**Six-rotor survey drone for a rental fleet**

**Who and why**
- A rental firm hires survey drones to contractors who map land and inspect structures. Crews change weekly, and handling is rough.
- It wants one aircraft for many sensors.

**Flight**
- Payload 12 kg; 20 minutes' hover with it.
- Full thrust at least 1.7 times take-off weight.
- Centimetre position, and heading at standstill.
- Live picture ahead, to both sides and straight down; warning of obstacles ahead.

**Size and handling**
- Turning propellers stay within a 2.6 m square pad.
- Packed for the van: 1.1 m long, 0.85 m wide, 1.0 m high.
- At most 40 kg ready to fly without payload, for two people to carry.
- Unpacked and ready in 5 minutes, without tools.
- A damaged arm is changed on site in 15 minutes with hand tools.

**Payload interface (existing sensor plates)**
- Four 6 mm pins, 144 mm apart across and 258 mm along.
- 12 V at 2 A, CAN and Ethernet.
- Must hold the payload at 3 g fore and aft, as when a landing foot snags.

**Safety and environment**
- A battery failure must leave power to land.
- Losing the flight controller must not end in free fall, and the rotors must stop without its help.
- Rain and splashes: IP44.

**Business**
- 100 aircraft a year.
- Works cost at most €18,000 with batteries.
- The maker is a small aircraft and robotics builder with its own machining, sheet-metal, composites, printing and electronics benches. Outside suppliers do moulding, casting, forging, forming, cutting, heat treatment and coating.

## Design

**What 12 kg for 20 minutes asks**

I budget 33 kg for the aircraft with batteries, so it takes off at 45 kg. Each rotor then hovers at 45 × 9.81 / 6 = 74 N. The brief's 1.7 times weight needs 125 N at full thrust. Hover power comes to about 5.8 kW. Two 27 Ah packs at 51.8 V hold 2,800 Wh, and 85% of that lasts nearly 25 minutes, or about 22 if the aircraft comes to 36.7 kg. With 22 Ah packs it would be 20 and 18.

**Rotors nearly as large as the pad allows**

Large, slow propellers save power. Two-bladed propellers of nominally 30 inches, 773 mm over the tip corners, leave 65 mm between the closest discs and cover 2.27 × 2.37 m. With 24-inch ones hover power would rise by about a quarter, and the 22 minutes would become less than 18. With 34-inch ones and the same gaps, the length would be 2.63 m, which is off the pad.

A rotor should give 76 N at 2,900 rpm for 2.8 N m, and 153 N at 4,200 rpm for 5.7 N m. The direct-drive outrunner is rated at 3 N m and peaks at 6. At 100 rpm/V it has voltage in hand, so I need no reducer. Two 12 mm-bore bearings carry the shaft. The lower one is fixed and takes the lift; the upper slides on a wave washer.

**Arms that hang down**

Arms that unscrew would need tools, and parts get lost in a rental fleet. Arms that swing back in their own plane get in each other's way: they reach 628 mm from the hinge, and the next arm's root is only 309 mm away. So all six fold straight down beside the body, where the landing gear already needs height. The blades fold first. Packed, the aircraft is 792 mm wide over the skids, about 0.9 m long and 955 mm high.

This fixes the gear's height. The hinge pins lie 713 mm above the floor and the arm's end lamp reaches 628 mm from them, which leaves 85 mm. With the skids 80 mm higher only 4.8 mm would be left, and about 2 mm under load: on rough ground the aircraft would have to stand on its case to fold and unfold, and there it could tip.

**Keeping an arm spread**

The hinge pin lies 34 mm under the tube, so thrust closes the joint. At full thrust the moment is 153 N × 0.58 m = 89 N m. The upper part of the stop face takes it, about 52 mm from the pin, as 1.7 kN on some 180 mm², or 9 MPa. A sprung lever above holds the arm up when thrust does not, at rest and in a landing. Its hook runs down an 8° slope, which takes up wear, and a detent pin locks the lever.

The arm tube is 40 × 1.5 mm. At the clamp's mouth, where its end is turned to 39.9 mm, the stress is 153 × 500 / 1,625 = 47 MPa.

**Metal where carbon is expected**

Carbon tubes would save about 0.12 kg an arm (172 g against 290 g). I still choose aluminium for tubes, plates and gear. It costs less, and after a bad hire it shows a bend where a laminate can split unseen under a clamp. The price is mass: the metal build may reach 36.7 kg by estimate, so the check looks at that case too.

The centre frame is two 3 mm sheets of 7075-T6, 48 mm apart, with the six milled arm blocks dowelled between them. An arm loads each sheet in its own plane with 153 × 635 / 51 = 1.9 kN. Phenolic webs close the sides.

**Batteries, payload and legs underneath**

One large pack would be simpler, but its failure would end the flight. Two packs slide into a bent aluminium tray under the frame. Each has its own switch. If one fails, the other must give all 112 A of hover; its socket carries 180 A, and its plug on the power board 120 A.

The payload's pins sit in two 3 mm bulkheads. At 3 g each pin pushes 12 × 9.81 × 3 / 4 = 88 N across the sheet, its weak direction. Two 8 × 14 mm rails therefore tie both bulkheads to the tray floor.

The legs are 20 × 2.5 mm tube, splayed 20° and braced by the bulkheads. In a 3 g landing each takes 331 N. With the skid free to slide, the bending stress under the brace is 331 × sin 20° × 632 / 537 = 133 MPa. At 48.7 kg it is 358 × sin 20° × 632 / 537 = 144 MPa; 7075-T6 yields at about 500.

**When control is lost**

A parachute rated for 50 kg stands in a drum on the frame, with its own battery and sensor. A relay cuts the six motor signals on command from the arming key, the radio or the parachute. If the flight controller's heartbeat stops in flight, the relay first hands the signals to a second flight controller, because near the ground the parachute has no height to open in. The second one holds the aircraft level but has no satellite position, so the pilot steers it down by radio. If its heartbeat stops too, the relay cuts the signals and then fires the parachute.

I assume an opening pull of 4 g on 50 kg, about 2 kN, shared by two beams under the deck.

**Seeing and measuring**

A 76 mm camera ball hangs under the nose, ahead of the payload's pins. It pans ±150° and tilts from 30° up to 90° down. Bringing a 0.15 kg ball to 90°/s in 0.1 s needs under 0.002 N m, and a 5 mm imbalance adds 0.007; the tilt motor is rated at 0.025. The pan motor gives 0.06 N m; 0.25 kg at a 40 mm radius needs 0.25 × 0.04² × 15.7 = 0.006. Silicone mounts at about 18 Hz keep out the rotors' vibration. A radar looks ahead, and two satellite antennas 410 mm apart give heading.

**Leads through a fold**

Each arm has an 80 A fuse and controller for about 55 A at full thrust. Its loom lies as a slack coil in the tube, which gives the 47 mm that folding draws. A printed clamp takes the pull, so the plug's contacts do not.

**What a hundred a year can pay for**

- Blades: 1,200 a year justify moulds, so they are PPS-GF40, not laid-up carbon. At 4,200 rpm a 0.1 kg blade pulls 0.1 × 0.17 × 440² = 3.3 kN. A bonded bronze bush spreads this over an eye section of 130 mm², at 25 MPa on average; what notch and fatigue add there has still to be worked out.
- Lamp caps (600 a year) and the drum are moulded too. The drum is the weakest case for a mould.
- Nose box, tail cover and gimbal shells are printed in nylon, which needs no tools and allows ducts and bosses.
- Sheet-metal parts are laser-cut, with dowel holes drilled in a jig. Arm blocks and sockets are milled from 7075-T6.
- The canopy is formed from ABS sheet over one raised tool.

**Building it and opening it again**

Arm blocks and power board go on the lower sheet, then posts, tray, webs and the equipped deck. Nose box, gear, arms, parachute, canopy, gimbal and propellers follow, and the batteries and their tail cover come last. The canopy lifts off after two screws with the parachute still packed. The gimbal comes off after four screws and one plug. To change an arm, fold it, undo two screws, pull the plug, and take out clip and hinge pin. The soldered arm fuses are the exception: they need the deck off.

**Check against the brief**

- Payload 12 kg: to be tested; thrust and batteries allow it by sum.
- Hover 20 minutes: to be tested. By sum it is nearly 25 at the 33 kg budget and about 22 at 36.7 kg. For that mass 20 minutes ask for 22 × 126 / 112 = 24.8 Ah a pack, so 27 Ah leave about a tenth in hand for guesses. At 6 kg a pack that is 27 × 51.8 / 6 = 233 Wh/kg, which will cost more; whether such cells let one pack carry a landing is to be tested.
- Thrust 1.7 times weight: 2.08 by sum, 1.92 at 36.7 kg; to be tested. Blade flutter needs a spin test.
- Position and heading: to be tested.
- Picture: met by the pan and tilt ranges, but to the side a front leg stands about 16° off the axis and shows in a wide picture. Obstacle warning: to be tested.
- Pad 2.6 m: met, 2.37 m.
- Van space: met, about 0.9 × 0.79 × 0.96 m. Nothing latches a folded arm, so a 2.5 m strap with a buckle comes with the aircraft: for the road it goes round all six arm tubes, just under the ends of the latch levers. The strap isn't in the model yet.
- Mass 40 kg: to be weighed; 33 kg budgeted and 36.7 kg at the high estimate.
- Ready in 5 minutes: time to be tested; no tools needed, met. Under load the folded lamps clear the floor by about 80 mm, so the aircraft folds and unfolds on its own legs on rough ground too.
- Arm change in 15 minutes: to be tested.
- Payload pins: places met, 144 mm across and 258 mm along. The holes are 6.6 mm, so each pin may stand 0.3 mm off its place; in 6.0 mm holes the pins would bind. Whether the existing plates keep within that is to be tested. Data: met, the socket carries CAN and Ethernet. Supply: the regulator's 6 A cover the payload's 2 A, the gimbal's 2 A and the radar's 0.2 A, but the payload port's 2 A fuse has nothing over, so a steady 2 A isn't shown; the fuse has to be sized for the heat under the canopy. 3 g fore and aft: to be tested.
- Battery failure: to be tested. The other pack's plug on the board carries 120 A, enough for 112 A at 45 kg; at 48.7 kg hover takes about 126 A, which it stands only for a short landing. The brief asks for no more: the plug takes 200 A for 30 s, which by heat is 30 × (200 / 126)² = 76 s at 126 A, even without cooling. Its warming is to be tested on a nearly empty pack, where the current is higher.
- Loss of flight controller: to be tested. The parachute's 50 kg are under 3% more than the estimated 48.7 kg: if the aircraft weighs over 38 kg without payload, it needs a larger one. A parachute landing may bend the legs. Near the ground, where the parachute has no height to open in, the landing rests on the second flight controller, which adds less than 0.1 kg and its price; the handover in flight and the rotors' stop by the relay alone are to be tested too.
- IP44: to be tested. The canopy is open below, so protection rests on cased, potted and varnished electronics; the power board is still drawn bare and must be varnished. The nose box's two front screws pass spacers bonded under the lower sheet, because feet on the box would scrape across its seal as it is slid on.
- Cost: not costed; a priced parts list has to be set against the €18,000 before release. Aluminium instead of carbon, moulded blades and printed housings serve it.

design.py (build123d, millimetres) builds the pieces and their assembly, and ends with product, the parts list, where each made piece names the folder of its shop programs. Its other words: bodies: what moves as one, the first standing still; joins: how the copies of a body hold; joints: a tree, each at 0 in the pose drawn; stops: copies that meet at the end of a range; springs: their two ends; cables: drawn only; order: each copy with the way it comes from, and how far; show: about six seconds of the product at work; carries: the load of its use; yearly: how many are made in a year; spec: the ratings, loads, sizes and flows of such a product; drives: what moves each axis; tools: tool points with their payload; balances: it walks, flies, swims or balances. Part 1 of 5:

FILE: design.py
"""Six-rotor RTK survey drone: folding arms and blades, parachute drum, ball camera. The nose points to -y."""

import math
from functools import cache
from itertools import product as combinations

from build123d import *


# ---- Layout
ARM_Z = 747  # the plane of the arm tubes
REACH = 580  # from the fold's stop face to the rotor
SIDE_MOTOR = 748
CORNER_X, CORNER_Y, CORNER_HEADING = 419, 796, 58
ROTOR_PLACES = [  # x, y, heading of the arm; the first turns anticlockwise, the others alternate
    (SIDE_MOTOR, 0, 0), (CORNER_X, CORNER_Y, CORNER_HEADING), (-CORNER_X, CORNER_Y, 180 - CORNER_HEADING),
    (-SIDE_MOTOR, 0, 180), (-CORNER_X, -CORNER_Y, 180 + CORNER_HEADING), (CORNER_X, -CORNER_Y, -CORNER_HEADING),
]

# ---- Screws
PITCH = {2.5: 0.45, 3: 0.5, 4: 0.7, 5: 0.8, 6: 1.0}
CLEAR = {2.2: 2.6, 2.5: 2.9, 2.9: 3.4, 3: 3.4, 4: 4.5, 5: 5.5, 6: 6.6}
PILOT = {2.2: 1.7, 2.9: 2.3}  # for screws that form their thread in plastic
CAP_HEADS = {3: (5.5, 3, 2.5), 4: (7, 4, 3)}  # across, high, key
BUTTON_HEADS = {2.5: (4.7, 1.4, 1.5), 3: (5.7, 1.65, 2), 4: (7.6, 2.2, 2.5), 5: (9.5, 2.75, 3), 6: (10.5, 3.3, 4)}
PAN_HEADS = {2.2: (4.2, 1.8), 2.9: (5.5, 2.4)}
SUNK_HEAD = 6.72  # M3
DRILL_POINT = 140
LEAD_IN = 0.5
FOAM_T, FOAM_SQUEEZED = 2, 1.4  # gaskets; feet or pads beside them take the screws' load
SLIT, SLIT_SAW = 1.5, 50  # width, and the diameter that rounds a slit's end

# ---- Arm fold; x runs out along the tube from the stop face
TUBE_D, TUBE_WALL, TUBE_START, TUBE_END = 40, 1.5, 14, 606
CLAMP_BORE, TUBE_PLAY = TUBE_D, 1  # the tube's sawn ends stay that far off the floors of both clamps
SEAT_PLAY, SEAT_RUN_OUT = 0.1, 3  # drawn tube strays by 0.13, so arms and legs are turned that much under their clamps' bores
BARREL_R, BLEND = 23, 5.5
ROOT_LENGTH, ROOT_NOSE, ROOT_HALF, ROOT_BORE = 75, 30, 24, 37
ROOT_SCREWS, ROOT_THREAD = [(x, y) for x in (-68, -42) for y in (-18, 18)], 8.5
ROOT_WINDOW_X, ROOT_TOP_WINDOW, ROOT_SIDE_WINDOW = -55, (26, 20), (16, 18)
ROOT_DOWELS, DOWEL, DOWEL_SEAT, DOWEL_HOLE = [(-55, -18), (-55, 18)], (4, 10), 4.03, 4.1
PIN_Z, PIN_D, KNUCKLE_R, HEEL_SPAN = -34, 10, 9.5, (8, 15)  # the heel bears between these two distances from the pin
FORK_WIDTH, FORK_GAP, TONGUE_WIDTH = 34, 20.2, 18
PIN_PLAY, PIN_HEAD, PIN_TAIL, PIN_CLIP = 0.03, (14, 2), 3.5, (8, 16, 1)  # the clip's groove, outside and thickness
BUSH_D, BUSH_LENGTH, BUSH_FLANGE = 12, 8, (16, 1)
ARM_PLUG, ARM_PLUG_X, ARM_PLUG_Z = (18, 21, 10), -44, -4  # each half of the XT90, and where the two meet
BULLET, PLUG_RIB = (4.5, 8), (2, 0.8)  # a pole's diameter and length; the length and height of the grip's rib
HOLDER_D, HOLDER_WALL, HOLDER_FLANGE, HOLDER_FRONT = 36.6, 1.2, (42, 1.5), -32
LOOM_D, LOOM_COIL, LOOM_PITCH = 10, 12, 104  # the sleeved loom lies in its tube as a slack coil, which gives the 47 mm that the fold draws
SHELL_D, SHELL_Z, SHELL_FRONT, SHELL_GRIP, SHELL_BITE = 36, (-12, 5), -2, 11, 0.4  # the loom's clamp
SHELL_SCREWS, SHELL_SEAT = [(-15, -11.5), (-15, 11.5)], -1
KEEPER_T, KEEPER_TOP, KEEPER_SCREWS = 4, 13.5, [(-7, 9.5), (7, 9.5)]
HOOD_TIP, HOOD_HALF, HOOD_HEM = 18, 8.5, -10
RIB_WIDTH, RIB_TOP = 12, 25
CREST_PLAY = 0.3  # between the rib's crest and the lever, which rocks on its pin alone
LIP_LENGTH, LIP_TOP = 5, 34.5
SOCKET_LENGTH, SOCKET_THROAT = 80, 36
STOP_FOOT, STOP_RELIEF = 12, 0.2  # the socket's face bears only above this height, near the latch, and is set back below it
SOCKET_PINCH, PINCH_Z, PINCH_SEAT, PINCH_BORE = (54, 69), -26, 7.5, 8
LUG_BOTTOM = -32
SOCKET_SLIT_X, SLIT_DEPTH = 42, -18
SOCKET_PEG_X = 52
FOLD = 90

# ---- Latch
LATCH_PIVOT, LATCH_PIN_D, LATCH_SWING = (22, 33), 4, 8
LATCH_HEAD, LATCH_TAIL, LATCH_CLIP = (6, 1), 2, (3.2, 7, 0.6)
WEDGE, TAKE_UP = 8, 3  # the slope of hook and lip, and the degrees that the lever can sink further as they wear
SAFETY_AT, SAFETY_D, SAFETY_KNOB, SAFETY_HOLES, SAFETY_PULL = (12, 32.5), 4, (7, 5), (4.1, 5), 22  # the holes in rib and lever
LEVER_WIDTH, LEVER_UNDER, LEVER_TOP, LEVER_TIP = 20, 37.5, 41.5, 105
HOOK_END, HOOK_BOTTOM, CHEEK_BOTTOM, SPRING_GUARD = -11, 31.5, 28, (20, 5.5)
SPRING_X, SPRING_D, SPRING_WIRE, SPRING_COILS, SPRING_FREE = 74, 8, 0.8, 7, 21.5
SPRING_FOOT, SPRING_HEAD, SPRING_SEAT = 22.5, 39, 8.5

# ---- Motor pod; x runs out along the tube from the rotor
MOUNT_BACK, MOUNT_START, MOUNT_END, MOUNT_HALF = -54, -30, 36, 24
DECK_Z, DECK_UNDER, DECK_HALF, DECK_BACK, SHELF_Z = 32, 26, 34, -34, 24
MOUNT_PINCH, MOUNT_PEG_X, MOUNT_WINDOW = (-17, 0, 17), -19, 12
MOUNT_THROAT = 34
SHELF_THREAD, LAMP_THREAD, RING_THREAD = 6.5, 9, 7
MOTOR_SCREWS = [(x, y) for x in (-10, 10) for y in (-28.5, 28.5)]
LEAD_X, LEAD_WAY, LEAD_FLOOR = -26, 14, 25  # the phase leads' way to the stator
PHASE_PLUG, PHASE_BULLET, PHASE_PITCH, PHASE_X = (18, 18, 6), (4, 8), 5.5, -53  # the stator's plug, and where it meets the controller
PHASE_WAY, LEAD_HOLE = (20, 7), 12  # through the controller's housing and the motor's foot
PHASE_WIRES = [(-1, -1.8, 3), (2, 0, 3), (-1, 1.8, 3)]  # x, y and diameter of the leads in the foot's grommet
LAMP_PLATE_T, LAMP_DEPTH, LAMP_LAND, LAMP_WALL, LAMP_BOSS, LAMP_SINK = 3, 8, 1.2, 2, 8, (6, 2.2)
GASKET_T, GASKET_SQUEEZED, GASKET_WINDOW, LAMP_PAD = 1.5, 1.2, (9, 8), 6
LAMP_X = MOUNT_END + LAMP_PLATE_T + GASKET_SQUEEZED
LAMP_RIM = [(11, -36, 4), (25, -6, 6), (25, 30, 4)]
LAMP_FACE = [(9, -32, 4), (21.5, -5, 6), (21.5, 26.5, 4)]
LAMP_LENS = [(7, -22, 2), (12, -4, 2), (12, 13, 2)]
LAMP_SCREWS, LAMP_TIP_SCREW = [(-15, 19), (15, 19)], (0, -26)  # sunk flush
LAMP_BOARD = [(12, -16, 2), (20.5, -2, 2), (20.5, 25, 2)]
BOARD_T, LAMP_SOCKET = 1.6, (0, -8)
ESC_BACK, ESC_FRONT, ESC_HALF, ESC_TOP = -136, -45, 20, 43
ESC_FLOOR_T, ESC_EAR_T, ESC_BEVEL = 1.5, 5, 4
ESC_Z = SHELF_Z + ESC_FLOOR_T
ESC_POCKET, ESC_POCKET_X, ESC_ROOF = (74, 32), -95, 36
FINS, FIN_PITCH, FIN_GAP, FIN_DEPTH = 8, 11, 6, 5
RING_X, RING_WIDTH, RING_R, RING_HALF = -122, 8, 22.5, 28
ESC_RING_SCREWS = [(RING_X, -24), (RING_X, 24)]
ESC_MOUNT_SCREWS = [(-49.5, -16), (-49.5, 16)]
GROMMET_X, GROMMET_HOLE, GROMMET_BORE = -88, 24, 17  # the arm's plug passes the hole

# ---- Motor, from its foot up
FOOT_D, FOOT_T, STATOR_SEAT, POST_D, POST_TOP = 72, 7, (34, 13), 30, 36
FOOT_SPIGOT = (28, 1.5)
BEARING = (12, 24, 6, 15.8)  # 6901: bore, outside, width, across the inner ring
BEARING_Z, BEARING_SHOULDER = (6, 30), 21
WAVE_WASHER, SPACER_COLLAR = (23.6, 20.6, 1), (20.4, 3)  # the washer as fitted
STATOR_D, STATOR_STACK, STATOR_SLOTS, WINDING_OVERHANG = 81, 18, 36, 4
RING_D, RING_BORE, RING_Z, MAGNET_BORE, MAGNETS = 87, 84.6, (5, 33), 81.6, 42
BELL_D, BELL_SKIRT, BELL_CEILING, BELL_SHOULDER, BELL_CROWN_D, BELL_TOP = 89, 28, 37, 40, 44, 46
BELL_BORE, BELL_NECK = 82, 15.5
BELL_VENTS, VENT_Z, VENT_HEIGHT, VENT_CUTTER, VENT_CIRCLE = 12, 34, 2.5, 25, 52.5  # the last two shape a slot's ends
SHAFT_D, SHAFT_HEAD, SHAFT_SHORT = 12.005, (18, 3), 0.6  # the clamped stack may be 0.34 under size, and the retainer still clears the shaft
RETAINER_T = 2.5

# ---- Propeller, from the bell's top up; a blade's x runs out from its pivot
PROPELLER_ANGLES = (90, 89, 91, 90, 91.5, 88.5)
HUB_SCREWS = [(x, y) for x in (-11, 11) for y in (-11, 11)]
PIVOT_X, HUB_END_R, HUB_HALF, HUB_T, HUB_CAP_T = 32, 12, 16, 9, 4.5
BLADE_ROOT_T, BLADE_BOSS_R, EYE_DRAFT = 10, 8.5, 1.5  # a glass-filled moulding needs a high boss round the bush
BLADE_EYE_R, BLADE_EYE_T, BLADE_SHANK_HALF, GATE_FLAT = 14.5, 6, 15, 0.2
BLADE_BUSH, BLADE_HOLE = (11, 8.1, 9.8), 11.15  # outside, bore and length of the bush
SHIM_T, SHIM_D, SHIM_BORE, DISC_SPRING = 0.5, 20, 8.3, (16, 8.2, 0.6)  # the spring as fitted
PIVOT_D, PIVOT_BORE = 8, 6.1
HUB_BOSS = PIVOT_X - BLADE_SHANK_HALF
HUB_TOP = HUB_T + BLADE_ROOT_T + 2 * SHIM_T + DISC_SPRING[2]
BLADE_Z = HUB_T + SHIM_T + BLADE_ROOT_T / 2
BLADE_START, BLADE_STEP, BLADE_TIP_R = -6, 20, 24
BLADE_ROWS = [  # at each step: leading edge, trailing edge, twist, thickness, camber
    (10, -10, 0, 5.8, 0), (BLADE_SHANK_HALF, -14.6, 0, 5.8, 0), (15, -18, 3, 5.8, 0.1), (16.5, -28, 12, 5.8, 1.3), (19, -39.5, 17, 5.8, 2.5),
    (21, -41.5, 17.5, 5.8, 2.8), (21.5, -40, 17, 5.8, 2.7), (21.5, -37.5, 15.5, 5.8, 2.5), (21, -35.5, 14, 5.8, 2.3), (20, -33.5, 13, 5.8, 2.1), (19, -31.5, 12, 5.7, 2),
    (18, -30, 11.5, 5.4, 1.8), (16.5, -28.5, 11, 5, 1.7), (15, -27, 10.5, 4.6, 1.5), (13, -26, 10, 4.1, 1.4), (11, -25, 9.5, 3.6, 1.2), (8.5, -24.5, 9, 3, 1.1),
    (6, -24.5, 8.5, 2.5, 0.9), (3, -27, 8, 2, 0.8),
]
SHANK_BLEND = (14, 58)  # between these the shank's oval passes into the aerofoil
TRAILING_EDGE = 0.8

# ---- Centre frame
PLATE_T = 3
LOWER_Z, UPPER_Z = ARM_Z - ROOT_HALF - PLATE_T, ARM_Z + ROOT_HALF
DECK = UPPER_Z + PLATE_T
LOWER_CORNERS, UPPER_CORNERS = [(73, 303), (147, 246)], [(69, 290), (143, 244)]
STANDOFF_D, STANDOFF_X = 9, 105
STANDOFFS = [(x, y) for x in (-STANDOFF_X, STANDOFF_X) for y in (-190, -65, 65, 190)]
SIDE_WEB, END_WEB = (137, 132, 212), (0, 283, 130)  # x, y of its middle, length
TAB, TAB_PLAY, TAB_RELIEF = 24, 0.5, 3.2
BATTERY_LEADS, NOSE_LEADS = [(-40, -230), (40, -230)], (0, -230)  # ways through the lower plate
DECK_LEADS, RESCUE_LEADS, AERIAL_AT = (0, 169), (0, -232), (0, 162)  # two through the deck, and one from the deck to the aerial
OVAL_GROMMET, LEAD_GROMMET, SMALL_GROMMET, MEMBRANE = (34, 20), 22, 12, 1.5  # each hole passes the plugs of its leads
BATTERY_WIRES = {"red": (-3.6, 0, 6.5), "black": (3.6, 0, 6.5), "data": (0, -6, 2.5)}  # x, y and diameter of the leads in a grommet
NOSE_WIRES = {
    "gimbal": (-6, 2, 2.5), "radar": (-3, 2, 2.5), "payload": (0, 2, 2.5), "network": (3, 2, 2.5), "key": (6, 2, 2.5),
    "video": (-5, -2, 1.6), "to switch": (-2, -2, 2.5), "from switch": (2, -2, 2.5), "standby": (5.5, -2, 2.5)}
DECK_WIRES = {
    "gimbal": (-12, 0.5, 2.5), "radar": (-9, 0.5, 2.5), "payload": (-6, 0.5, 2.5), "video": (-5, -4, 1.6), "network": (5, -4, 2.5), "key": (12, 0.5, 2.5),
    "standby": (9, -4, 2.5), "aerial 1": (-1.5, -4, 1.8), "aerial 2": (1.5, -4, 1.8), **{f"arm {k + 1}": (3 + 3 * (k % 3), 0.5 + 4 * (k // 3), 2.5) for k in range(6)}}
GIMBAL_WIRES = {"gimbal": (0, 2.5, 2.5), "video": (-2.5, -1, 1.6), "radar": (2.5, -1, 2.5)}
RESCUE_WIRES = {"to switch": (-2, -2, 2.5), "from switch": (2, -2, 2.5), "pack 1": (-2, 2, 2.5), "pack 2": (2, 2, 2.5)}
AERIAL_WIRES = {"aerial 1": (0, -1.5, 1.8), "aerial 2": (0, 1.5, 1.8)}
ACCESS_WINDOWS, ACCESS_WINDOW = [(-67, 0), (67, 0)], (42, 70, 10)
LEG_ACCESS, NOSE_ACCESS = 9, 7  # holes in the deck that pass a screw and its driver
PLUG_WINDOW_Y, PLUG_WINDOW, BRIDLE_WINDOW = 82, (120, 26, 10), (40, 26, 8)
BEAM, BEAM_Y, BEAM_SCREW_X = (196, 10, 16), 65, 88  # the parachute's two anchors
PDB_SIZE, PDB_T, PDB_SPACER = (124, 170), 2, 8
PDB_POSTS = [(x, y) for x in (-55, 55) for y in (-42, 42)]
OUTLETS = [(62, 0, 0), (45, 85, 90), (-45, 85, 90), (-62, 0, 180), (-45, -85, 270), (45, -85, 270)]  # on the board's edge, arm by arm: x, y, heading
INLETS = [(-17, -85, 270), (17, -85, 270)]
POWER_PLUG, POWER_PLUG_OUT, POLE, POLE_HOLE, POLE_INSET = (36, 21, 10), 14, 5.45, 3.8, 19.5  # XT90
INLET_PLUG, INLET_POLE, INLET_HOLE = (36, 28, 14), 7.5, 6  # 8 mm bullets
BRANCHES, BRANCH_PLUG = [(x, y) for y in (-26, 26) for x in (-52, 52)], (10, 5.2, 16)  # XT30, for the regulators
BRANCH_POLE, BRANCH_HOLE = 2.5, 1.8
DAMPER_D, DAMPER_H, DAMPER_END = 14, 12, (10, 3)
PILOT_DAMPERS = [(x, y) for x in (-31, 31) for y in (-36, 36)]
PILOT_PLATE, AUTOPILOT = (74, 90), (46, 80, 22)
AVIONICS = {  # size, places
    "RTK receiver": ((62, 46, 16), [(0, -122)]),
    "Radio": ((70, 54, 24), [(0, 124)]),
    "Regulator 5 V": ((30, 52, 14), [(-78, -125), (78, -125)]),
    "Regulator 12 V": ((30, 52, 16), [(78, 125), (-78, 125)]),
    "CAN hub": ((36, 56, 14), [(-68, 195)]),
    "Stop relay": ((36, 56, 14), [(68, 195)]),
    "Rescue charger": ((30, 40, 12), [(66, -195)]),
    "Second autopilot": ((56, 34, 14), [(0, 250)]),
    "Antenna": ((34, 34, 46), [(0, -205), (0, 205)]),
}
RESCUE_BATTERY, RESCUE_AT, CRADLE_PLAY, CRADLE_WALL = (54, 30, 18), (-66, -200), 0.4, 1.6
EAR = (8, 12, 3)  # a unit's mounting lug: out, wide, thick
UNIT_INSET = 7  # from a unit's end to a thread in its underside

# ---- Canopy and drum
CANOPY_WALL = 2.1
CANOPY_LEVELS = [  # z; the right half from the nose back; the bulge beside the drum; the corners' blend; the inside's step in and down, in walls
    (720, [(76, -310), (152, -249), (152, -85), (152, 55), (152, 249), (76, 310)], None, 22, 1.03, 0),
    (777, [(72, -296), (149, -249), (149, -85), (149, 55), (149, 249), (72, 296)], None, 22, 0.93, 0.42),
    (804, [(66, -275), (124, -239), (124, -85), (124, 55), (124, 239), (66, 275)], None, 14, 0.6, 0.8),
    (829, [(58, -256), (63, -252), (96, -85), (89, 55), (63, 252), (58, 256)], (99, -20), 5, 0.5, 1),
    (843, [(53, -92), (56, -88), (58, -66), (58, 66), (53, 110), (49, 114)], (88, 0), 4, 0.5, 1),
]
CANOPY_TOP, BELT_BLEND = CANOPY_LEVELS[-1][0], 12
SPINE_LEVELS, SPINE_FRONT = [(828, 41, 253), (CANOPY_TOP, 21, 228)], 100  # the rib down the canopy's back: z, half width, rear end
LEDGE_Z, WELL_R, WELL_FLARE = 835, 89, 7  # the drum stands in a well, which opens to both sides and so drains
WELL_BAYS = [(115, -72), (115, 10), (42, 100)]
ARCH_R, ARCH_Z, ARCH_SPAN = 24.5, 2.5, (-40, -8)
CANOPY_SCREW_Z = 730
LUG_Y, LUG_SIZE, LUG_SCREWS = 295, (28, 16, 15), [(-8, 0), (8, 0)]
DRUM_D, DRUM_WALL, DRUM_FLOOR, DRUM_TOP = 167, 2, 3, 954
DRUM_DRAFT, CORE_DRAFT = 1.2, 2  # over its height
LID_D, LID_SKIRT, LID_T, LID_CROWN = 172, 12, 2, (96, 1)
BEAD, LID_PLAY, LID_CATCHES, LID_CATCH = 0.75, 0.25, 4, 18
DRUM_Z, DRUM_OPENING = 830, LID_D + 2  # the drum stands on the frame, and the canopy lifts off over its lid
DRUM_GASKET = (177.5, 165, 8)  # outside, bore and height
DRUM_POSTS, DRUM_POST_D = [(x, y) for x in (-50, 50) for y in (-50, 50)], 10
DRUM_WAYS, DRUM_WAY_D = [(0, -66), (0, 66)], 12  # for bridle and trigger lead
EJECTOR, PARACHUTE = (96, 26), (160, 92.5)

# ---- Battery bay and nose
TRAY_HALF, TRAY_END, TRAY_Z, TRAY_T, TRAY_BEND = 96, 216, 608.5, 1.5, 1.5
TRAY_FLANGE, TRAY_TABS, TRAY_RELIEF = 114, [(-216, -163), (-95, -40), (40, 95), (163, 216)], 5
TRAY_VENTS = [(x, y) for x in (-45, 0, 45) for y in range(-100, 181 if x else 101, 28) if abs(y - 129) > 10]
TRAY_VENT, TRAY_TONGUE, TONGUE_CORNER, TONGUE_SCREWS = (30, 10), (14, 13), 3, [(-73, -223), (73, -223)]  # the tongues tie the nose box to the floor
RUNNER, RUNNER_X, GUIDE_Z = (12, 380), (-76, -16, 16, 76), 635
BATTERY, BATTERY_X, BATTERY_NOSE = (87, 410, 101.5), 47.5, 5
RAIL, RAIL_FRONT, RAIL_TAPER, RAIL_SCREWS = (7, 375, 20), -180, 8, [(0, -150), (0, -2)]
RAIL_POST, RAIL_DUCT = 16, (4, 8)  # for the aerial's leads
PACK_PAD, TOP_PAD_Y = (40, 30, 8), -190
TAIL_PAD_T, TAIL_PAD_SQUEEZED, TAIL_PAD_Z = 5, 3.5, 640
AERIAL, AERIAL_HOLE = (36, 12, 60), 6  # under the bay
NOSE_HALF, NOSE_FRONT, NOSE_Z, NOSE_WALL, NOSE_RIM = 81, -251, 611, 2.5, 4.5
BAY_FRONT = -213
NOSE_FOAM, NOSE_GAP, NOSE_LAP, NOSE_SLIDE = 4, 2.9, 3, 17  # the box slides off its tongues under the frame's screw heads
NOSE_SCREWS = [(side * x, y) for x, y in ((14, -243), (73.5, -221)) for side in (-1, 1)]
NOSE_SPACER_D = 6  # on the two front screws
NOSE_WINDOW, NOSE_WINDOW_AT = (34, 20, 5), (51, 661)
PLUG, PLUG_Z, PLUG_SCREW, PLUG_FLOAT = (54, 14, 22), 635, 22, 1.5
PLUG_NOSE, PLUG_PIN, PLUG_PIN_D, PLUG_SCREW_SUNK = (30, 12.5, 16), 6, 7, 0.5
DATA_PINS, DATA_PIN_D = [(x, z) for x in (-11.5, 11.5) for z in (-3.5, 3.5)], 1.5  # CAN high and low, their ground, and the bay's number
NOSE_LEAD_HOLE, PAYLOAD_SOCKET, PAYLOAD_SOCKET_SIZE = (0, -224), (-62, -238), (10, 12)
SWITCH_AT, SWITCH_SIZE, SWITCH_HEAD = (-NOSE_HALF, -234, 680), (12, 20), (15, 3)  # the parachute's key switch
TAIL_DEPTH, TAIL_SCREW_Z, FINGER_HOLE, FINGER_Z = 18.5, 665, 22, 690
RADAR, RADAR_Z, BRACKET_T, BRACKET_EAR = (80, 18, 48), 577, 4, -205
RADAR_Y = NOSE_FRONT + RADAR[1] / 2
RADAR_SCREWS_Z, BRACKET_SCREWS = (RADAR_Z - 7, RADAR_Z + 7), [(-28, -238), (28, -238)]

# ---- Landing gear; a leg's z runs up along it from the skid
SKID_X, SKID_Z, SKID_HALF, SKID_D, SKID_WALL = 381.1, 15, 296, 18, 2
SLEEVE_D, SLEEVE_LENGTH, SLEEVE_END, SLEEVE_GRIP = 30, 72, 6, 0.8
LEG_Y, LEG_SPLAY, LEG_D, LEG_WALL = 129, 20, 20, 2.5
LEG_TOP = (LOWER_Z - SKID_Z) / math.cos(math.radians(LEG_SPLAY))
BRACE_AT = 644.1
COLLAR_R, COLLAR_BLEND, COLLAR_LUG, COLLAR_PINCH = 12.5, 3.5, (21, 10), 16.5
LEG_SOCKET_FLANGE, LEG_SOCKET_LENGTH, LEG_SOCKET_FLOOR, LEG_SOCKET_PINCH = 12, 40, 9, -33
LEG_FLANGE_BACK, LEG_FLANGE_HALF, LEG_SCREW_Y = -14, 22, 16.5
BRACE_HEIGHT, BRACE_FORK, BRACE_SLOT, BRACE_GAP, BRACE_SCREW = 24, (26, 14), 13.5, 3.2, (-20, -5)
TEE_R, TEE_STUB_R, TEE_SADDLE, TEE_HALF, TEE_TOP = 12, 11, 12.5, 20, 44
TEE_FLOOR, TEE_SEAT, TEE_SEAT_D = 14, 11.2, 6
BULKHEAD_HALF, BULKHEAD_Z, STRUT_EYE_R = 106, 594, 5.5
PAYLOAD_Z = 601
PAYLOAD_PINS, PAYLOAD_PIN_D = [(-72, PAYLOAD_Z), (72, PAYLOAD_Z)], 6
STAY, STAY_X, STAY_SCREWS_Y, STAY_THREAD = (8, 14), 87, (-100, 0, 100), 10  # the two payload rails under the tray

# ---- Gimbal
BALL_Y, BALL_Z, BALL_R, BALL_WALL, BALL_FLAT, BALL_SEAM, BALL_FACE = -189, 483, 38, 2.5, 33, -21, -34
BALL_SCREWS = [(0, -25), (0, 25)]
WINDOW, CAMERA, LENS = (30, 1.5), (28, 44), (24, 9)
GIMBAL_DAMPERS = [(x, y) for x in (-37, 37) for y in (-21, 21)]  # a straight driver reaches their screws past ball and yoke
PAN_TOP, PAN_FLOOR, PAN_CUP_D, PAN_FLANGE, GIMBAL_WALL = TRAY_Z - DAMPER_H, 558, 44, (84, 52), 3
PORT_Y, PORT_Z, PORT_BOSS = 25, PAN_FLOOR + 12, 16  # the gimbal's socket, at the back of the pan housing
PORT, PORT_MOUTH, ELBOW = (10, 10), (7, 5), (11, 14, 13)  # across and long; its plug: across, out and up
PAN_MOTOR, TILT_MOTOR = (35, 8, 20, 8, 20), (28, 5.5, 13.5, 5, 12)  # across, stator, length, bore, screw circle
YOKE_TOP = PAN_FLOOR - PAN_MOTOR[2] - BALL_Z
YOKE_IN, YOKE_OUT, YOKE_DEPTH, YOKE_HUB_D, YOKE_RECESS, YOKE_DUCT = 33.5, 47, 22, 36, 30, 5.5
PAN_WAY, TILT_LEAD_Z = 14, 9  # for the motors' leads
IDLER = (10, 19, 5, 12.9)  # 6800
IDLER_FLANGE, IDLER_WALL, IDLER_SCREWS, IDLER_THREAD = (27, 2), 6, [(-9.5, 0), (9.5, 0)], 6
YOKE_CAP_T, CAP_CATCH, CAP_BARB, CAP_NOTCH = 2, (6, 7), 0.5, (6, 1)  # a catch's width and length; the notch's width and height
PAN_RANGE, TILT_RANGE, OVERTRAVEL = [-150, 150], [-30, 90], 5
TILT_STOP_R, TILT_STOP = 13, (3, 8)
DRIVER_Z, DRIVER_SCREWS = PAN_TOP - 16, [(-16, 0), (16, 0)]
BALL_GASKET = (62, 56)
CAMERA_PORT, CAMERA_WAY = (16, 6, 10), 4  # the sockets on the camera's back, and the width of the leads' way there
CAMERA_PAD, CAMERA_PAD_T, CAMERA_PAD_SQUEEZED, CAMERA_PORT_PLAY = 27, 4, 2.7, 1
CAMERA_FLOOR = CAMERA[1] / 2 + CAMERA_PAD_SQUEEZED

X, Y, Z = Vector(1, 0, 0), Vector(0, 1, 0), Vector(0, 0, 1)
UPRIGHT, BEHIND = (Align.CENTER, Align.CENTER, Align.MIN), (Align.MAX, Align.CENTER, Align.CENTER)


# ================================================================ features that many pieces have
def outline(plane, corners):
    """A closed outline on a plane; a corner's third number rounds it."""
    turn = sum(a[0] * b[1] - a[1] * b[0] for a, b in zip(corners, [*corners[1:], corners[0]]))
    with BuildSketch(plane) as sketch:
        Polygon(*[c[:2] for c in corners][:: 1 if turn > 0 else -1], align=None)
        for c in corners:
            if len(c) > 2:
                fillet(sketch.vertices().sort_by_distance((c[0], c[1], 0))[0], c[2])
    return sketch.sketch


def both_sides(half):
    """The corners of a symmetric outline, from those of its right half."""
    return [*half, *[(-c[0], *c[1:]) for c in reversed(half)]]


def turned(section):
    """Revolves a section of (radius, z) about z."""
    revolve(outline(Plane.XZ, section), Axis.Z)


def holes(mouths, along, d, depth):
    with Locations(*[Plane(m, z_dir=along) for m in mouths]):
        Cylinder(d / 2, depth, align=UPRIGHT, mode=Mode.SUBTRACT)


def drilled(mouths, along, d, depth):
    """Blind holes that end in the drill's point."""
    holes(mouths, along, d, depth)
    with Locations(*[Plane(Vector(p) + along * depth, z_dir=along) for p in mouths]):
        Cone(d / 2, 0, d / 2 / math.tan(math.radians(DRILL_POINT / 2)), align=UPRIGHT, mode=Mode.SUBTRACT)


def tapped(mouths, along, m, depth):
    """Blind threads, drilled two pitches deeper."""
    holes(mouths, along, m, depth)
    drilled(mouths, along, m - PITCH[m], depth + 2 * PITCH[m])


def lead_in(mouth, along, d):
    with Locations(Plane(mouth, z_dir=along)):
        Cone(d / 2 + LEAD_IN, d / 2 - LEAD_IN, 2 * LEAD_IN, align=UPRIGHT, mode=Mode.SUBTRACT)


def block(low, high, mode=Mode.ADD):
    with Locations(low):
        Box(*(Vector(high) - Vector(low)), align=Align.MIN, mode=mode)


def on_level(points, z):
    return [(x, y, z) for x, y in points]


def slit(start, end):
    """The cut of a slitting saw in the plane y = 0, as its middle runs from start to end (x, z)."""
    with BuildSketch(Plane.XZ) as cut:
        middle = (Vector(start) + Vector(end)) / 2
        SlotCenterPoint(middle, end, SLIT_SAW)
    extrude(cut.sketch, SLIT / 2, both=True, mode=Mode.SUBTRACT)


def pinch_holes(places, m, seat, half, bore=None):
    """Across a slit, at (x, z): clearance on the -y side, from the head's seat, and a thread on the other."""
    holes([(x, -half, z) for x, z in places], Y, CLEAR[m], half)
    holes([(x, 0, z) for x, z in places], Y, m, half + 15 * bool(bore))
    if bore:
        holes([(x, -seat, z) for x, z in places], -Y, bore, 20)


def ribbed_round(plane, radius, ribs, blend):
    """A circle with straight ribs (x0, y0, x1, y1), blended into it."""
    with BuildSketch(plane) as sketch:
        Circle(radius)
        for x0, y0, x1, y1 in ribs:
            with Locations((x0, y0)):
                Rectangle(x1 - x0, y1 - y0, align=Align.MIN)
        fillet([v for v in sketch.vertices() if abs(math.hypot(v.X, v.Y) - radius) < 1e-4 and abs(v.X * v.Y) > 1e-4], blend)
    return sketch.sketch


def tube(d, wall, length):
    with BuildSketch() as section:
        Circle(d / 2)
        Circle(d / 2 - wall, mode=Mode.SUBTRACT)
    extrude(section.sketch, length)


def tube_seat(d, end, length):
    """The profile (radius, z) of a tube's turned end, from its chamfer to its run-out; length is negative where it runs down from the end."""
    r, inward = (d - SEAT_PLAY) / 2, math.copysign(1, length)
    return [(r - LEAD_IN, end), (r, end + inward * LEAD_IN), (r, end + length), (d / 2 + SEAT_PLAY / 2, end + length + inward * SEAT_RUN_OUT)]


def turn_down(profile):
    (_, end), (r, stop) = profile[0], profile[-1]
    revolve(outline(Plane.XZ, [*profile, (r + 1, stop), (r + 1, end)]), Axis.Z, mode=Mode.SUBTRACT)


# ================================================================ arm fold
KNUCKLE_BOTTOM, KNUCKLE_TOP = PIN_Z - KNUCKLE_R, PIN_Z + KNUCKLE_R
HEEL, HEEL_BOTTOM = -ROOT_HALF - PIN_Z, PIN_Z - HEEL_SPAN[1]
DOWEL_DEPTH = DOWEL[1] - PLATE_T


def wedge_point(z):
    """A point (x, z) of the slope that lip and hook share."""
    return -LIP_LENGTH - (LIP_TOP - z) * math.tan(math.radians(WEDGE)), z


def make_root_block():
    """The fixed half of a fold: stop face, hinge fork below, and the lip for the latch above."""
    with BuildPart() as part:
        ribs = [(-FORK_WIDTH / 2, KNUCKLE_BOTTOM, FORK_WIDTH / 2, 0), (-RIB_WIDTH / 2, 0, RIB_WIDTH / 2, LIP_TOP)]
        extrude(ribbed_round(Plane.YZ.offset(-ROOT_NOSE), BARREL_R, ribs, BLEND), ROOT_NOSE + KNUCKLE_R)
        side = [(-ROOT_NOSE, -ROOT_HALF), (-17, -ROOT_HALF, BLEND), (-KNUCKLE_R, KNUCKLE_BOTTOM, 8), (KNUCKLE_R, KNUCKLE_BOTTOM, 8), (KNUCKLE_R, KNUCKLE_TOP, 8), (0, KNUCKLE_TOP),
                (0, ROOT_HALF), (-1, LIP_TOP), wedge_point(LIP_TOP), (*wedge_point(ROOT_HALF), BLEND), (-ROOT_NOSE, ROOT_HALF)]
        extrude(outline(Plane.XZ, side), BARREL_R + 1, both=True, mode=Mode.INTERSECT)
        block((-ROOT_LENGTH, -BARREL_R, -ROOT_HALF), (-ROOT_NOSE, BARREL_R, ROOT_HALF))
        block((-ROOT_NOSE, -FORK_GAP / 2, KNUCKLE_BOTTOM), (KNUCKLE_R, FORK_GAP / 2, -ROOT_HALF), Mode.SUBTRACT)
        holes([(0, 0, 0)], -X, ROOT_BORE, ROOT_LENGTH)
        lead_in((0, 0, 0), -X, ROOT_BORE)
        lead_in((-ROOT_LENGTH, 0, 0), X, ROOT_BORE)
        holes([(0, -FORK_WIDTH / 2, PIN_Z)], Y, PIN_D, FORK_WIDTH)
        lead_in((0, -FORK_WIDTH / 2, PIN_Z), Y, PIN_D)
        with BuildSketch(Plane.XY), Locations((ROOT_WINDOW_X, 0)):
            RectangleRounded(*ROOT_TOP_WINDOW, BLEND)
        extrude(amount=ROOT_HALF, both=True, mode=Mode.SUBTRACT)
        with BuildSketch(Plane.XZ), Locations((ROOT_WINDOW_X, 0)):
            RectangleRounded(*ROOT_SIDE_WINDOW, BLEND)
        extrude(amount=BARREL_R, both=True, mode=Mode.SUBTRACT)
        for up in (1, -1):
            tapped(on_level(ROOT_SCREWS, up * ROOT_HALF), Z * -up, 4, ROOT_THREAD)
            holes(on_level(ROOT_DOWELS, up * ROOT_HALF), Z * -up, DOWEL_SEAT, DOWEL_DEPTH)
            drilled(on_level(ROOT_DOWELS, up * ROOT_HALF), Z * -up, DOWEL[0] - 0.15, DOWEL_DEPTH + 1)
    return part.part


def make_plug_holder():
    """Lines the root block's bore and holds the arm's plug; the loom's clamp is screwed to its front, where the folded arm lays it open."""
    length, wide, high = ARM_PLUG
    back = ARM_PLUG_X - length
    with BuildPart() as part:
        with Locations(Plane.YZ.offset(-ROOT_LENGTH - HOLDER_FLANGE[1])):
            Cylinder(HOLDER_FLANGE[0] / 2, HOLDER_FLANGE[1], align=UPRIGHT)
            Cylinder(HOLDER_D / 2, HOLDER_FLANGE[1] + ROOT_LENGTH + HOLDER_FRONT, align=UPRIGHT)
        chamfer(part.edges().sort_by(Axis.X)[-1], LEAD_IN)
        holes([(HOLDER_FRONT - 2, 0, 0)], -X, HOLDER_D - 2 * HOLDER_WALL, ROOT_LENGTH)
        with Locations((HOLDER_FRONT, 0, ARM_PLUG_Z)):
            Box(HOLDER_FRONT - back + 1.5, wide + 3.4, high + 3.4, align=BEHIND)
            Box(HOLDER_FRONT - back, wide + 0.4, high + 0.4, align=BEHIND, mode=Mode.SUBTRACT)
            Box(ROOT_LENGTH, wide - 2, high - 2, align=BEHIND, mode=Mode.SUBTRACT)
        with BuildSketch(Plane.YZ.offset(HOLDER_FRONT)), Locations((0, ARM_PLUG_Z)):
            Rectangle(wide + 0.4 + 2 * LEAD_IN, high + 0.4 + 2 * LEAD_IN)
        extrude(amount=-2 * LEAD_IN, taper=45, mode=Mode.SUBTRACT)
        with BuildSketch(Plane.YZ.offset(HOLDER_FRONT)), Locations(*KEEPER_SCREWS):
            Circle(3.5)
        extrude(amount=-12)
        holes([(HOLDER_FRONT, y, z) for y, z in KEEPER_SCREWS], -X, PILOT[2.9], 12)
    return part.part


LOOM_PLUG_END = ARM_PLUG_X + ARM_PLUG[0]


def loom_shell(bottom, top):
    """What the two halves of the loom's clamp share: a groove for the plug's rib, room for the cores to fan out, and two ridges that bite the sleeve."""
    _, wide, high = ARM_PLUG
    grip = SHELL_FRONT - SHELL_GRIP
    with BuildPart() as part:
        with Locations(Plane.YZ.offset(HOLDER_FRONT)):
            Cylinder(SHELL_D / 2, SHELL_FRONT - HOLDER_FRONT, align=UPRIGHT)
        block((HOLDER_FRONT, -SHELL_D, bottom), (SHELL_FRONT, SHELL_D, top), Mode.INTERSECT)
        with Locations((LOOM_PLUG_END + 0.1, 0, ARM_PLUG_Z)):
            Box(ARM_PLUG[0], wide + 0.4, high + 0.4, align=BEHIND, mode=Mode.SUBTRACT)
            Box(PLUG_RIB[0] + 0.2, wide + 0.4, high + 0.4 + 2 * PLUG_RIB[1], align=BEHIND, mode=Mode.SUBTRACT)
        fan = [(LOOM_PLUG_END, wide / 2 - 1.5), (grip, LOOM_D / 2 - 1)]
        extrude(outline(Plane.XY.offset(ARM_PLUG_Z), [*fan, *[(x, -y) for x, y in reversed(fan)]]), high / 2 - 1, both=True, mode=Mode.SUBTRACT)
        r = LOOM_D / 2
        ridges = [corner for x in (grip + 3, grip + 7) for corner in ((x - 1, r), (x, r - SHELL_BITE), (x + 1, r))]
        way = [(LOOM_PLUG_END, 0), (LOOM_PLUG_END, r), *ridges, (SHELL_FRONT - 2, r), (SHELL_FRONT, r + 0.5), (SHELL_FRONT, 0)]
        revolve(outline(Plane.XY.offset(ARM_PLUG_Z), way), Axis((0, 0, ARM_PLUG_Z), X), mode=Mode.SUBTRACT)
    return part.part


def make_loom_saddle():
    """The lower half of the loom's clamp."""
    with BuildPart() as part:
        add(loom_shell(SHELL_Z[0], ARM_PLUG_Z))
        holes(on_level(SHELL_SCREWS, ARM_PLUG_Z), -Z, PILOT[2.9], SHELL_D)
    return part.part


def make_loom_clamp():
    """Takes the fold's pull off the plug, and keeps the plug home. Its hood enters the socket's throat ahead of the stop faces and leads the loom
    back into the tube; it is also the grip to pull the plug by."""
    with BuildPart() as part:
        add(loom_shell(ARM_PLUG_Z, SHELL_Z[1]))
        extrude(outline(Plane.XZ, [(SHELL_FRONT, ARM_PLUG_Z), (SHELL_FRONT + 6, HOOD_HEM, 3), (HOOD_TIP, HOOD_HEM, 5), (HOOD_TIP, SHELL_Z[1], 3), (SHELL_FRONT, SHELL_Z[1])]), HOOD_HALF, both=True)
        with BuildSketch(Plane.YZ.offset(SHELL_FRONT)), Locations((0, ARM_PLUG_Z - LOOM_D)):
            SlotCenterToCenter(2 * LOOM_D, LOOM_D + 1, rotation=90)
        extrude(amount=HOOD_TIP - SHELL_FRONT, mode=Mode.SUBTRACT)
        half = KEEPER_SCREWS[1][0] + 4
        extrude(outline(Plane.YZ.offset(HOLDER_FRONT), both_sides([(half, SHELL_Z[1]), (half, KEEPER_TOP, 3.5)])), KEEPER_T)
        holes([(HOLDER_FRONT, y, z) for y, z in KEEPER_SCREWS], X, CLEAR[2.9], KEEPER_T)
        holes(on_level(SHELL_SCREWS, ARM_PLUG_Z), Z, CLEAR[2.9], SHELL_D)
        holes(on_level(SHELL_SCREWS, SHELL_SEAT), Z, PAN_HEADS[2.9][0] + 0.5, SHELL_D)
    return part.part


SOCKET_SLIT = ((SOCKET_SLIT_X, SLIT_DEPTH - SLIT_SAW / 2), (SOCKET_LENGTH + SLIT_SAW / 2 + 2, SLIT_DEPTH - SLIT_SAW / 2))


def make_arm_socket():
    """The folding half: clamps the tube. The top of its face carries the thrust's moment, its heel stops the fold, and its rib's two ends stop the lever either way."""
    knee = LATCH_PIVOT[0] + (LEVER_UNDER - LATCH_PIVOT[1]) * math.tan(math.radians(LATCH_SWING / 2))  # where the open lever's underside crosses the shut one's
    rib_end = 33
    with BuildPart() as part:
        ribs = [(-TONGUE_WIDTH / 2, HEEL_BOTTOM, TONGUE_WIDTH / 2, 0), (-RIB_WIDTH / 2, 0, RIB_WIDTH / 2, LEVER_UNDER)]
        extrude(ribbed_round(Plane.YZ.offset(-HEEL), BARREL_R, ribs, BLEND), SOCKET_LENGTH + HEEL)
        side = [(0, KNUCKLE_TOP), (-KNUCKLE_R, KNUCKLE_TOP, 9), (-KNUCKLE_R, PIN_Z), (-HEEL, PIN_Z - HEEL_SPAN[0]), (-HEEL, HEEL_BOTTOM), (0, HEEL_BOTTOM, 6),
                (KNUCKLE_R, KNUCKLE_BOTTOM + 2, 8), (18, -ROOT_HALF, BLEND),
                (SOCKET_PINCH[0] - 13, -ROOT_HALF, BLEND), (SOCKET_PINCH[0] - 6, LUG_BOTTOM, 4), (SOCKET_PINCH[1] + 6, LUG_BOTTOM, 4), (SOCKET_LENGTH, -ROOT_HALF),
                (SOCKET_LENGTH, RIB_TOP), (41, RIB_TOP, BLEND), (rib_end, LEVER_UNDER - (rib_end - knee) * math.tan(math.radians(LATCH_SWING))),
                (LATCH_PIVOT[0], LEVER_UNDER - CREST_PLAY), (0, LEVER_UNDER - LATCH_PIVOT[0] * math.tan(math.radians(TAKE_UP)))]
        extrude(outline(Plane.XZ, side), BARREL_R + 1, both=True, mode=Mode.INTERSECT)
        block((0, -BARREL_R, KNUCKLE_TOP), (STOP_RELIEF, BARREL_R, STOP_FOOT), Mode.SUBTRACT)
        holes([(0, 0, 0)], X, SOCKET_THROAT, TUBE_START)
        holes([(TUBE_START - TUBE_PLAY, 0, 0)], X, CLAMP_BORE, SOCKET_LENGTH)
        lead_in((0, 0, 0), X, SOCKET_THROAT)
        lead_in((SOCKET_LENGTH, 0, 0), -X, CLAMP_BORE)
        holes([(0, -TONGUE_WIDTH / 2, PIN_Z)], Y, BUSH_D, TONGUE_WIDTH)
        holes([(LATCH_PIVOT[0], -RIB_WIDTH / 2, LATCH_PIVOT[1])], Y, LATCH_PIN_D, RIB_WIDTH)
        holes([(SAFETY_AT[0], -RIB_WIDTH / 2, SAFETY_AT[1])], Y, SAFETY_HOLES[0], RIB_WIDTH)
        holes([(SPRING_X, 0, SPRING_FOOT)], Z, SPRING_SEAT, 5)
        holes([(SOCKET_PEG_X, 0, 0)], Z, 4, RIB_TOP)
        pinch_holes([(x, PINCH_Z) for x in SOCKET_PINCH], 4, PINCH_SEAT, TONGUE_WIDTH / 2, PINCH_BORE)
        slit(*SOCKET_SLIT)
    return part.part


def clip_groove(grip, clip):
    """Its two walls, from under a pin's head."""
    return grip + 0.2, grip + 0.3 + clip[2]


def headed_pin(d, grip, head, tail, clip):
    r, end, (near, far) = (d - PIN_PLAY) / 2, grip + tail, clip_groove(grip, clip)
    with BuildPart() as part:
        turned([(0, -head[1]), (head[0] / 2, -head[1]), (head[0] / 2, 0), (r, 0), (r, near), (clip[0] / 2, near),
                (clip[0] / 2, far), (r, far), (r, end - LEAD_IN), (r - LEAD_IN, end), (0, end)])
    return part.part


HINGE_PIN, LATCH_PIN = (PIN_D, FORK_WIDTH, PIN_HEAD, PIN_TAIL, PIN_CLIP), (LATCH_PIN_D, LEVER_WIDTH, LATCH_HEAD, LATCH_TAIL, LATCH_CLIP)


def make_hinge_pin():
    return headed_pin(*HINGE_PIN)


def make_latch_pin():
    return headed_pin(*LATCH_PIN)


BUSH_FIT, BUSH_EDGE = BUSH_D - 0.04, 0.4


def make_hinge_bush():
    """Bonded, so that the tongue's eye carries no hoop stress; the flange's chamfer leads the tongue into the fork."""
    r, flange, t = PIN_D / 2, BUSH_FLANGE[0] / 2, BUSH_FLANGE[1]
    with BuildPart() as part:
        turned([(r, -t), (flange - BUSH_EDGE, -t), (flange, BUSH_EDGE - t), (flange, 0), (BUSH_FIT / 2, 0),
                (BUSH_FIT / 2, BUSH_LENGTH - 0.6), (BUSH_FIT / 2 - 0.3, BUSH_LENGTH), (r, BUSH_LENGTH)])
    return part.part


CHANNEL_HALF, CHEEK_START, CHEEK_END, HOOK_CORNER = RIB_WIDTH / 2 + 0.2, 2, 40, 1.7
CHANNEL = (CHEEK_START - 5, SPRING_X + SPRING_GUARD[0] / 2 + 4)

def make_latch_lever():
    """A rocker: the spring lifts its tail, and so drives its hook down the lip's slope until the stop faces are tight. The slope locks itself."""
    tip, half, (guard, deep) = wedge_point(HOOK_BOTTOM), LEVER_WIDTH / 2, SPRING_GUARD
    with BuildPart() as part:
        extrude(outline(Plane.XZ, [
            (HOOK_END, 37), (tip[0] - 1, HOOK_BOTTOM), tip, (*wedge_point(LEVER_UNDER), HOOK_CORNER), (CHEEK_START, LEVER_UNDER, HOOK_CORNER),
            (CHEEK_START, HOOK_BOTTOM), (CHEEK_START + 6, CHEEK_BOTTOM, 4), (32, CHEEK_BOTTOM, 4), (CHEEK_END - 3, LEVER_UNDER, BLEND),
            (SPRING_X - guard / 2, LEVER_UNDER, BLEND), (SPRING_X, LEVER_UNDER - deep, 2), (SPRING_X + guard / 2, LEVER_UNDER, BLEND),
            (LEVER_TIP - 9, LEVER_UNDER, 12), (LEVER_TIP, LEVER_UNDER - 2), (LEVER_TIP, LEVER_UNDER + 0.5), (LEVER_TIP - 12, LEVER_TOP, 20), (HOOK_END, LEVER_TOP, 2)]), half, both=True)
        plan = [(HOOK_END, -half), (CHEEK_END + 4, -half), (LEVER_TIP, -7, 5), (LEVER_TIP, 7, 5), (CHEEK_END + 4, half), (HOOK_END, half)]
        extrude(outline(Plane.XY, plan), LEVER_TOP, mode=Mode.INTERSECT)
        block((CHANNEL[0], -CHANNEL_HALF, 0), (CHANNEL[1], CHANNEL_HALF, LEVER_UNDER), Mode.SUBTRACT)
        holes([(LATCH_PIVOT[0], -half, LATCH_PIVOT[1])], Y, LATCH_PIN_D, LEVER_WIDTH)
        holes([(SAFETY_AT[0], -half, SAFETY_AT[1])], Y, SAFETY_HOLES[1], LEVER_WIDTH)
        holes([(SPRING_X, 0, SPRING_HEAD)], -Z, SPRING_SEAT, LEVER_TOP - LEVER_UNDER)
    return part.part


def make_latch_spring():
    with BuildPart() as part:
        tube(SPRING_D, SPRING_WIRE, SPRING_HEAD - SPRING_FOOT)
    return part.part


PEG_HOLE = 4.3
TUBE_HOLES = [  # distance along the tube, direction, diameter
    (SOCKET_PEG_X - TUBE_START, -X, PEG_HOLE), (REACH + GROMMET_X - TUBE_START, -X, GROMMET_HOLE),
    *[(REACH + MOUNT_PEG_X - TUBE_START, side, PEG_HOLE) for side in (-Y, Y)]]
TUBE_LENGTH = TUBE_END - TUBE_START
TUBE_SEATS = [tube_seat(TUBE_D, 0, SOCKET_LENGTH - TUBE_START + TUBE_PLAY), tube_seat(TUBE_D, TUBE_LENGTH, REACH + MOUNT_BACK - TUBE_END - TUBE_PLAY)]


def make_arm_tube():
    """Along z; its -x side is the arm's top."""
    with BuildPart() as part:
        tube(TUBE_D, TUBE_WALL, TUBE_LENGTH)
        for seat in TUBE_SEATS:
            turn_down(seat)
        for z, way, d in TUBE_HOLES:
            holes([(0, 0, z)], way, d, TUBE_D)
    return part.part


# ================================================================ motor pod
MOUNT_SLIT = ((MOUNT_START - SLIT_SAW / 2 - 12, SLIT_DEPTH + 3 - SLIT_SAW / 2), (MOUNT_END + SLIT_SAW / 2 + 2, SLIT_DEPTH + 3 - SLIT_SAW / 2))


def make_motor_mount():
    """A slit clamp with a round window in each cheek, the motor's deck on top and a shelf for the speed controller."""
    lug = TONGUE_WIDTH / 2
    with BuildPart() as part:
        section = both_sides([(lug, LUG_BOTTOM), (lug, -22.5, BLEND), (MOUNT_HALF, -9, 12), (MOUNT_HALF, DECK_UNDER), (DECK_HALF, DECK_UNDER), (DECK_HALF, DECK_Z)])
        extrude(outline(Plane.YZ.offset(MOUNT_BACK), section), MOUNT_END - MOUNT_BACK)
        extrude(outline(Plane.XZ, [
            (MOUNT_BACK, SHELF_Z), (MOUNT_BACK, 11), (MOUNT_START, 4, 6.5), (MOUNT_START, -25), (MOUNT_PINCH[0] - 6, LUG_BOTTOM, 3), (MOUNT_PINCH[-1] + 6, LUG_BOTTOM, 3),
            (MOUNT_END - 7, -25, 6.5), (MOUNT_END, -25), (MOUNT_END, DECK_Z), (DECK_BACK, DECK_Z), (DECK_BACK, SHELF_Z)]), DECK_HALF, both=True, mode=Mode.INTERSECT)
        with BuildSketch(Plane.XZ), Locations(*[((a + b) / 2, LUG_BOTTOM - 1) for a, b in zip(MOUNT_PINCH, MOUNT_PINCH[1:])]):
            Circle(4.2)
        extrude(amount=lug, both=True, mode=Mode.SUBTRACT)
        wing = [(MOUNT_BACK, MOUNT_HALF), (-26, MOUNT_HALF, 6.5), (-15, DECK_HALF, 5), (15, DECK_HALF, 5), (26, MOUNT_HALF, 6.5), (MOUNT_END, MOUNT_HALF)]
        extrude(outline(Plane.XY, [*wing, *[(c[0], -c[1], *c[2:]) for c in reversed(wing)]]), DECK_Z + 1, both=True, mode=Mode.INTERSECT)
        holes([(TUBE_END + TUBE_PLAY - REACH, 0, 0)], -X, CLAMP_BORE, 100)
        lead_in((MOUNT_BACK, 0, 0), X, CLAMP_BORE)
        holes([(MOUNT_END, 0, 0)], -X, MOUNT_THROAT, 20)
        with BuildSketch(Plane.XY.offset(LEAD_FLOOR)):
            SlotCenterPoint((DECK_BACK, 0), (LEAD_X + 3, 0), LEAD_WAY)
        extrude(amount=DECK_Z, mode=Mode.SUBTRACT)
        holes(on_level(MOTOR_SCREWS, DECK_UNDER), Z, CLEAR[4], DECK_Z)
        tapped(on_level(ESC_MOUNT_SCREWS, SHELF_Z), -Z, 3, SHELF_THREAD)
        with BuildSketch(Plane.YZ.offset(MOUNT_END)), Locations(*LAMP_SCREWS):
            Circle(LAMP_PAD / 2)
        extrude(amount=LAMP_X - MOUNT_END)
        tapped([(LAMP_X, y, z) for y, z in LAMP_SCREWS], -X, 3, LAMP_THREAD)
        holes([(MOUNT_PEG_X, -MOUNT_HALF, 0)], Y, 4, 2 * MOUNT_HALF)
        holes([(0, -MOUNT_HALF, 0)], Y, MOUNT_WINDOW, 2 * MOUNT_HALF)
        holes([(0, 0, DECK_Z)], -Z, FOOT_SPIGOT[0] + 0.05, FOOT_SPIGOT[1] + 0.5)
        pinch_holes([(x, PINCH_Z) for x in MOUNT_PINCH], 4, PINCH_SEAT, lug, PINCH_BORE)
        slit(*MOUNT_SLIT)
    return part.part


def lamp_outline(z, inset=0):
    """The cap's section at z from its rim."""
    share = z / LAMP_DEPTH
    half = [(a[0] + (b[0] - a[0]) * share - inset * k, a[1] + (b[1] - a[1]) * share + inset * m, a[2] - inset)
            for a, b, (k, m) in zip(LAMP_RIM, LAMP_FACE, [(0.65, 1), (1, 0.2), (1, -1)])]
    return outline(Plane.XY.offset(z), both_sides(half))


def lamp_skin():
    with BuildPart() as skin:
        loft([lamp_outline(0), Pos(0, 0, LAMP_LAND) * lamp_outline(0), lamp_outline(LAMP_DEPTH)], ruled=True)
        extrude(outline(Plane.XY.offset(LAMP_DEPTH), both_sides(LAMP_LENS)), -0.5, mode=Mode.SUBTRACT)
        holes(on_level([*LAMP_SCREWS, LAMP_TIP_SCREW], LAMP_DEPTH), -Z, *LAMP_SINK)
    return skin.part


def make_lamp_cap():
    """A tinted lens that closes the pod. Two bosses hold the lamp board; the third, at its tip, stops on the lamp plate once the gasket is squeezed."""
    inside = LAMP_DEPTH - LAMP_WALL
    with BuildPart() as part:
        add(lamp_skin())
        loft([lamp_outline(0, LAMP_WALL), lamp_outline(inside, LAMP_WALL)], ruled=True, mode=Mode.SUBTRACT)
        for places, foot in ((LAMP_SCREWS, BOARD_T), ([LAMP_TIP_SCREW], 0)):
            with Locations(*on_level(places, foot)):
                Cone(LAMP_BOSS / 2 - 0.15, LAMP_BOSS / 2, inside - foot, align=UPRIGHT)
        add(lamp_skin(), mode=Mode.INTERSECT)
        with Locations((*LAMP_TIP_SCREW, -GASKET_SQUEEZED)):
            Cylinder(LAMP_PAD / 2, GASKET_SQUEEZED, align=UPRIGHT)
        for places, foot in ((LAMP_SCREWS, BOARD_T), ([LAMP_TIP_SCREW], -GASKET_SQUEEZED)):
            with Locations(*on_level(places, foot)):
                Cone(CLEAR[3] / 2 + 0.15, CLEAR[3] / 2, LAMP_DEPTH - foot, align=UPRIGHT, mode=Mode.SUBTRACT)
    return part.part


def lamp_sheet(thickness, pad_hole, tip_hole):
    """The cap's whole outline, with holes for the mount's two pads, the tip's screw and the board's socket."""
    with BuildPart() as part:
        extrude(lamp_outline(0), thickness)
        holes(on_level(LAMP_SCREWS, 0), Z, pad_hole, thickness)
        holes([(*LAMP_TIP_SCREW, 0)], Z, tip_hole, thickness)
        with BuildSketch(), Locations(LAMP_SOCKET):
            RectangleRounded(*GASKET_WINDOW, 1)
        extrude(amount=thickness, mode=Mode.SUBTRACT)
    return part.part


def make_lamp_plate():
    """Covers the clamp's slit and throat, and backs the gasket all round the cap's rim, which hangs lower than the mount."""
    return lamp_sheet(LAMP_PLATE_T, LAMP_PAD + 0.4, 3)


def make_lamp_gasket():
    """The lamp board shuts the window that its socket passes through."""
    return lamp_sheet(GASKET_T, LAMP_PAD + 1, LAMP_PAD + 0.2)


def make_lamp_board():
    with BuildPart() as part:
        extrude(outline(Plane.XY, both_sides(LAMP_BOARD)), BOARD_T)
        holes(on_level(LAMP_SCREWS, 0), Z, 3.2, BOARD_T)
    return part.part


def esc_plan(z):
    """The speed controller's footprint, with the two ears over the ring."""
    half = [(ESC_BACK, ESC_HALF, 4), (RING_X - 7, ESC_HALF, 3), (RING_X - 4, RING_HALF, 3), (RING_X + 4, RING_HALF, 3), (RING_X + 7, ESC_HALF, 3), (ESC_FRONT, ESC_HALF, 2)]
    return outline(Plane.XY.offset(z), [*half, *[(x, -y, r) for x, y, r in reversed(half)]])


FIN_GAPS = [ESC_BACK + FIN_PITCH * k - FIN_GAP / 2 for k in range(1, FINS)]
ESC_NOTCH = (ESC_MOUNT_SCREWS[1][0] - 4, ESC_MOUNT_SCREWS[1][1] - 4)
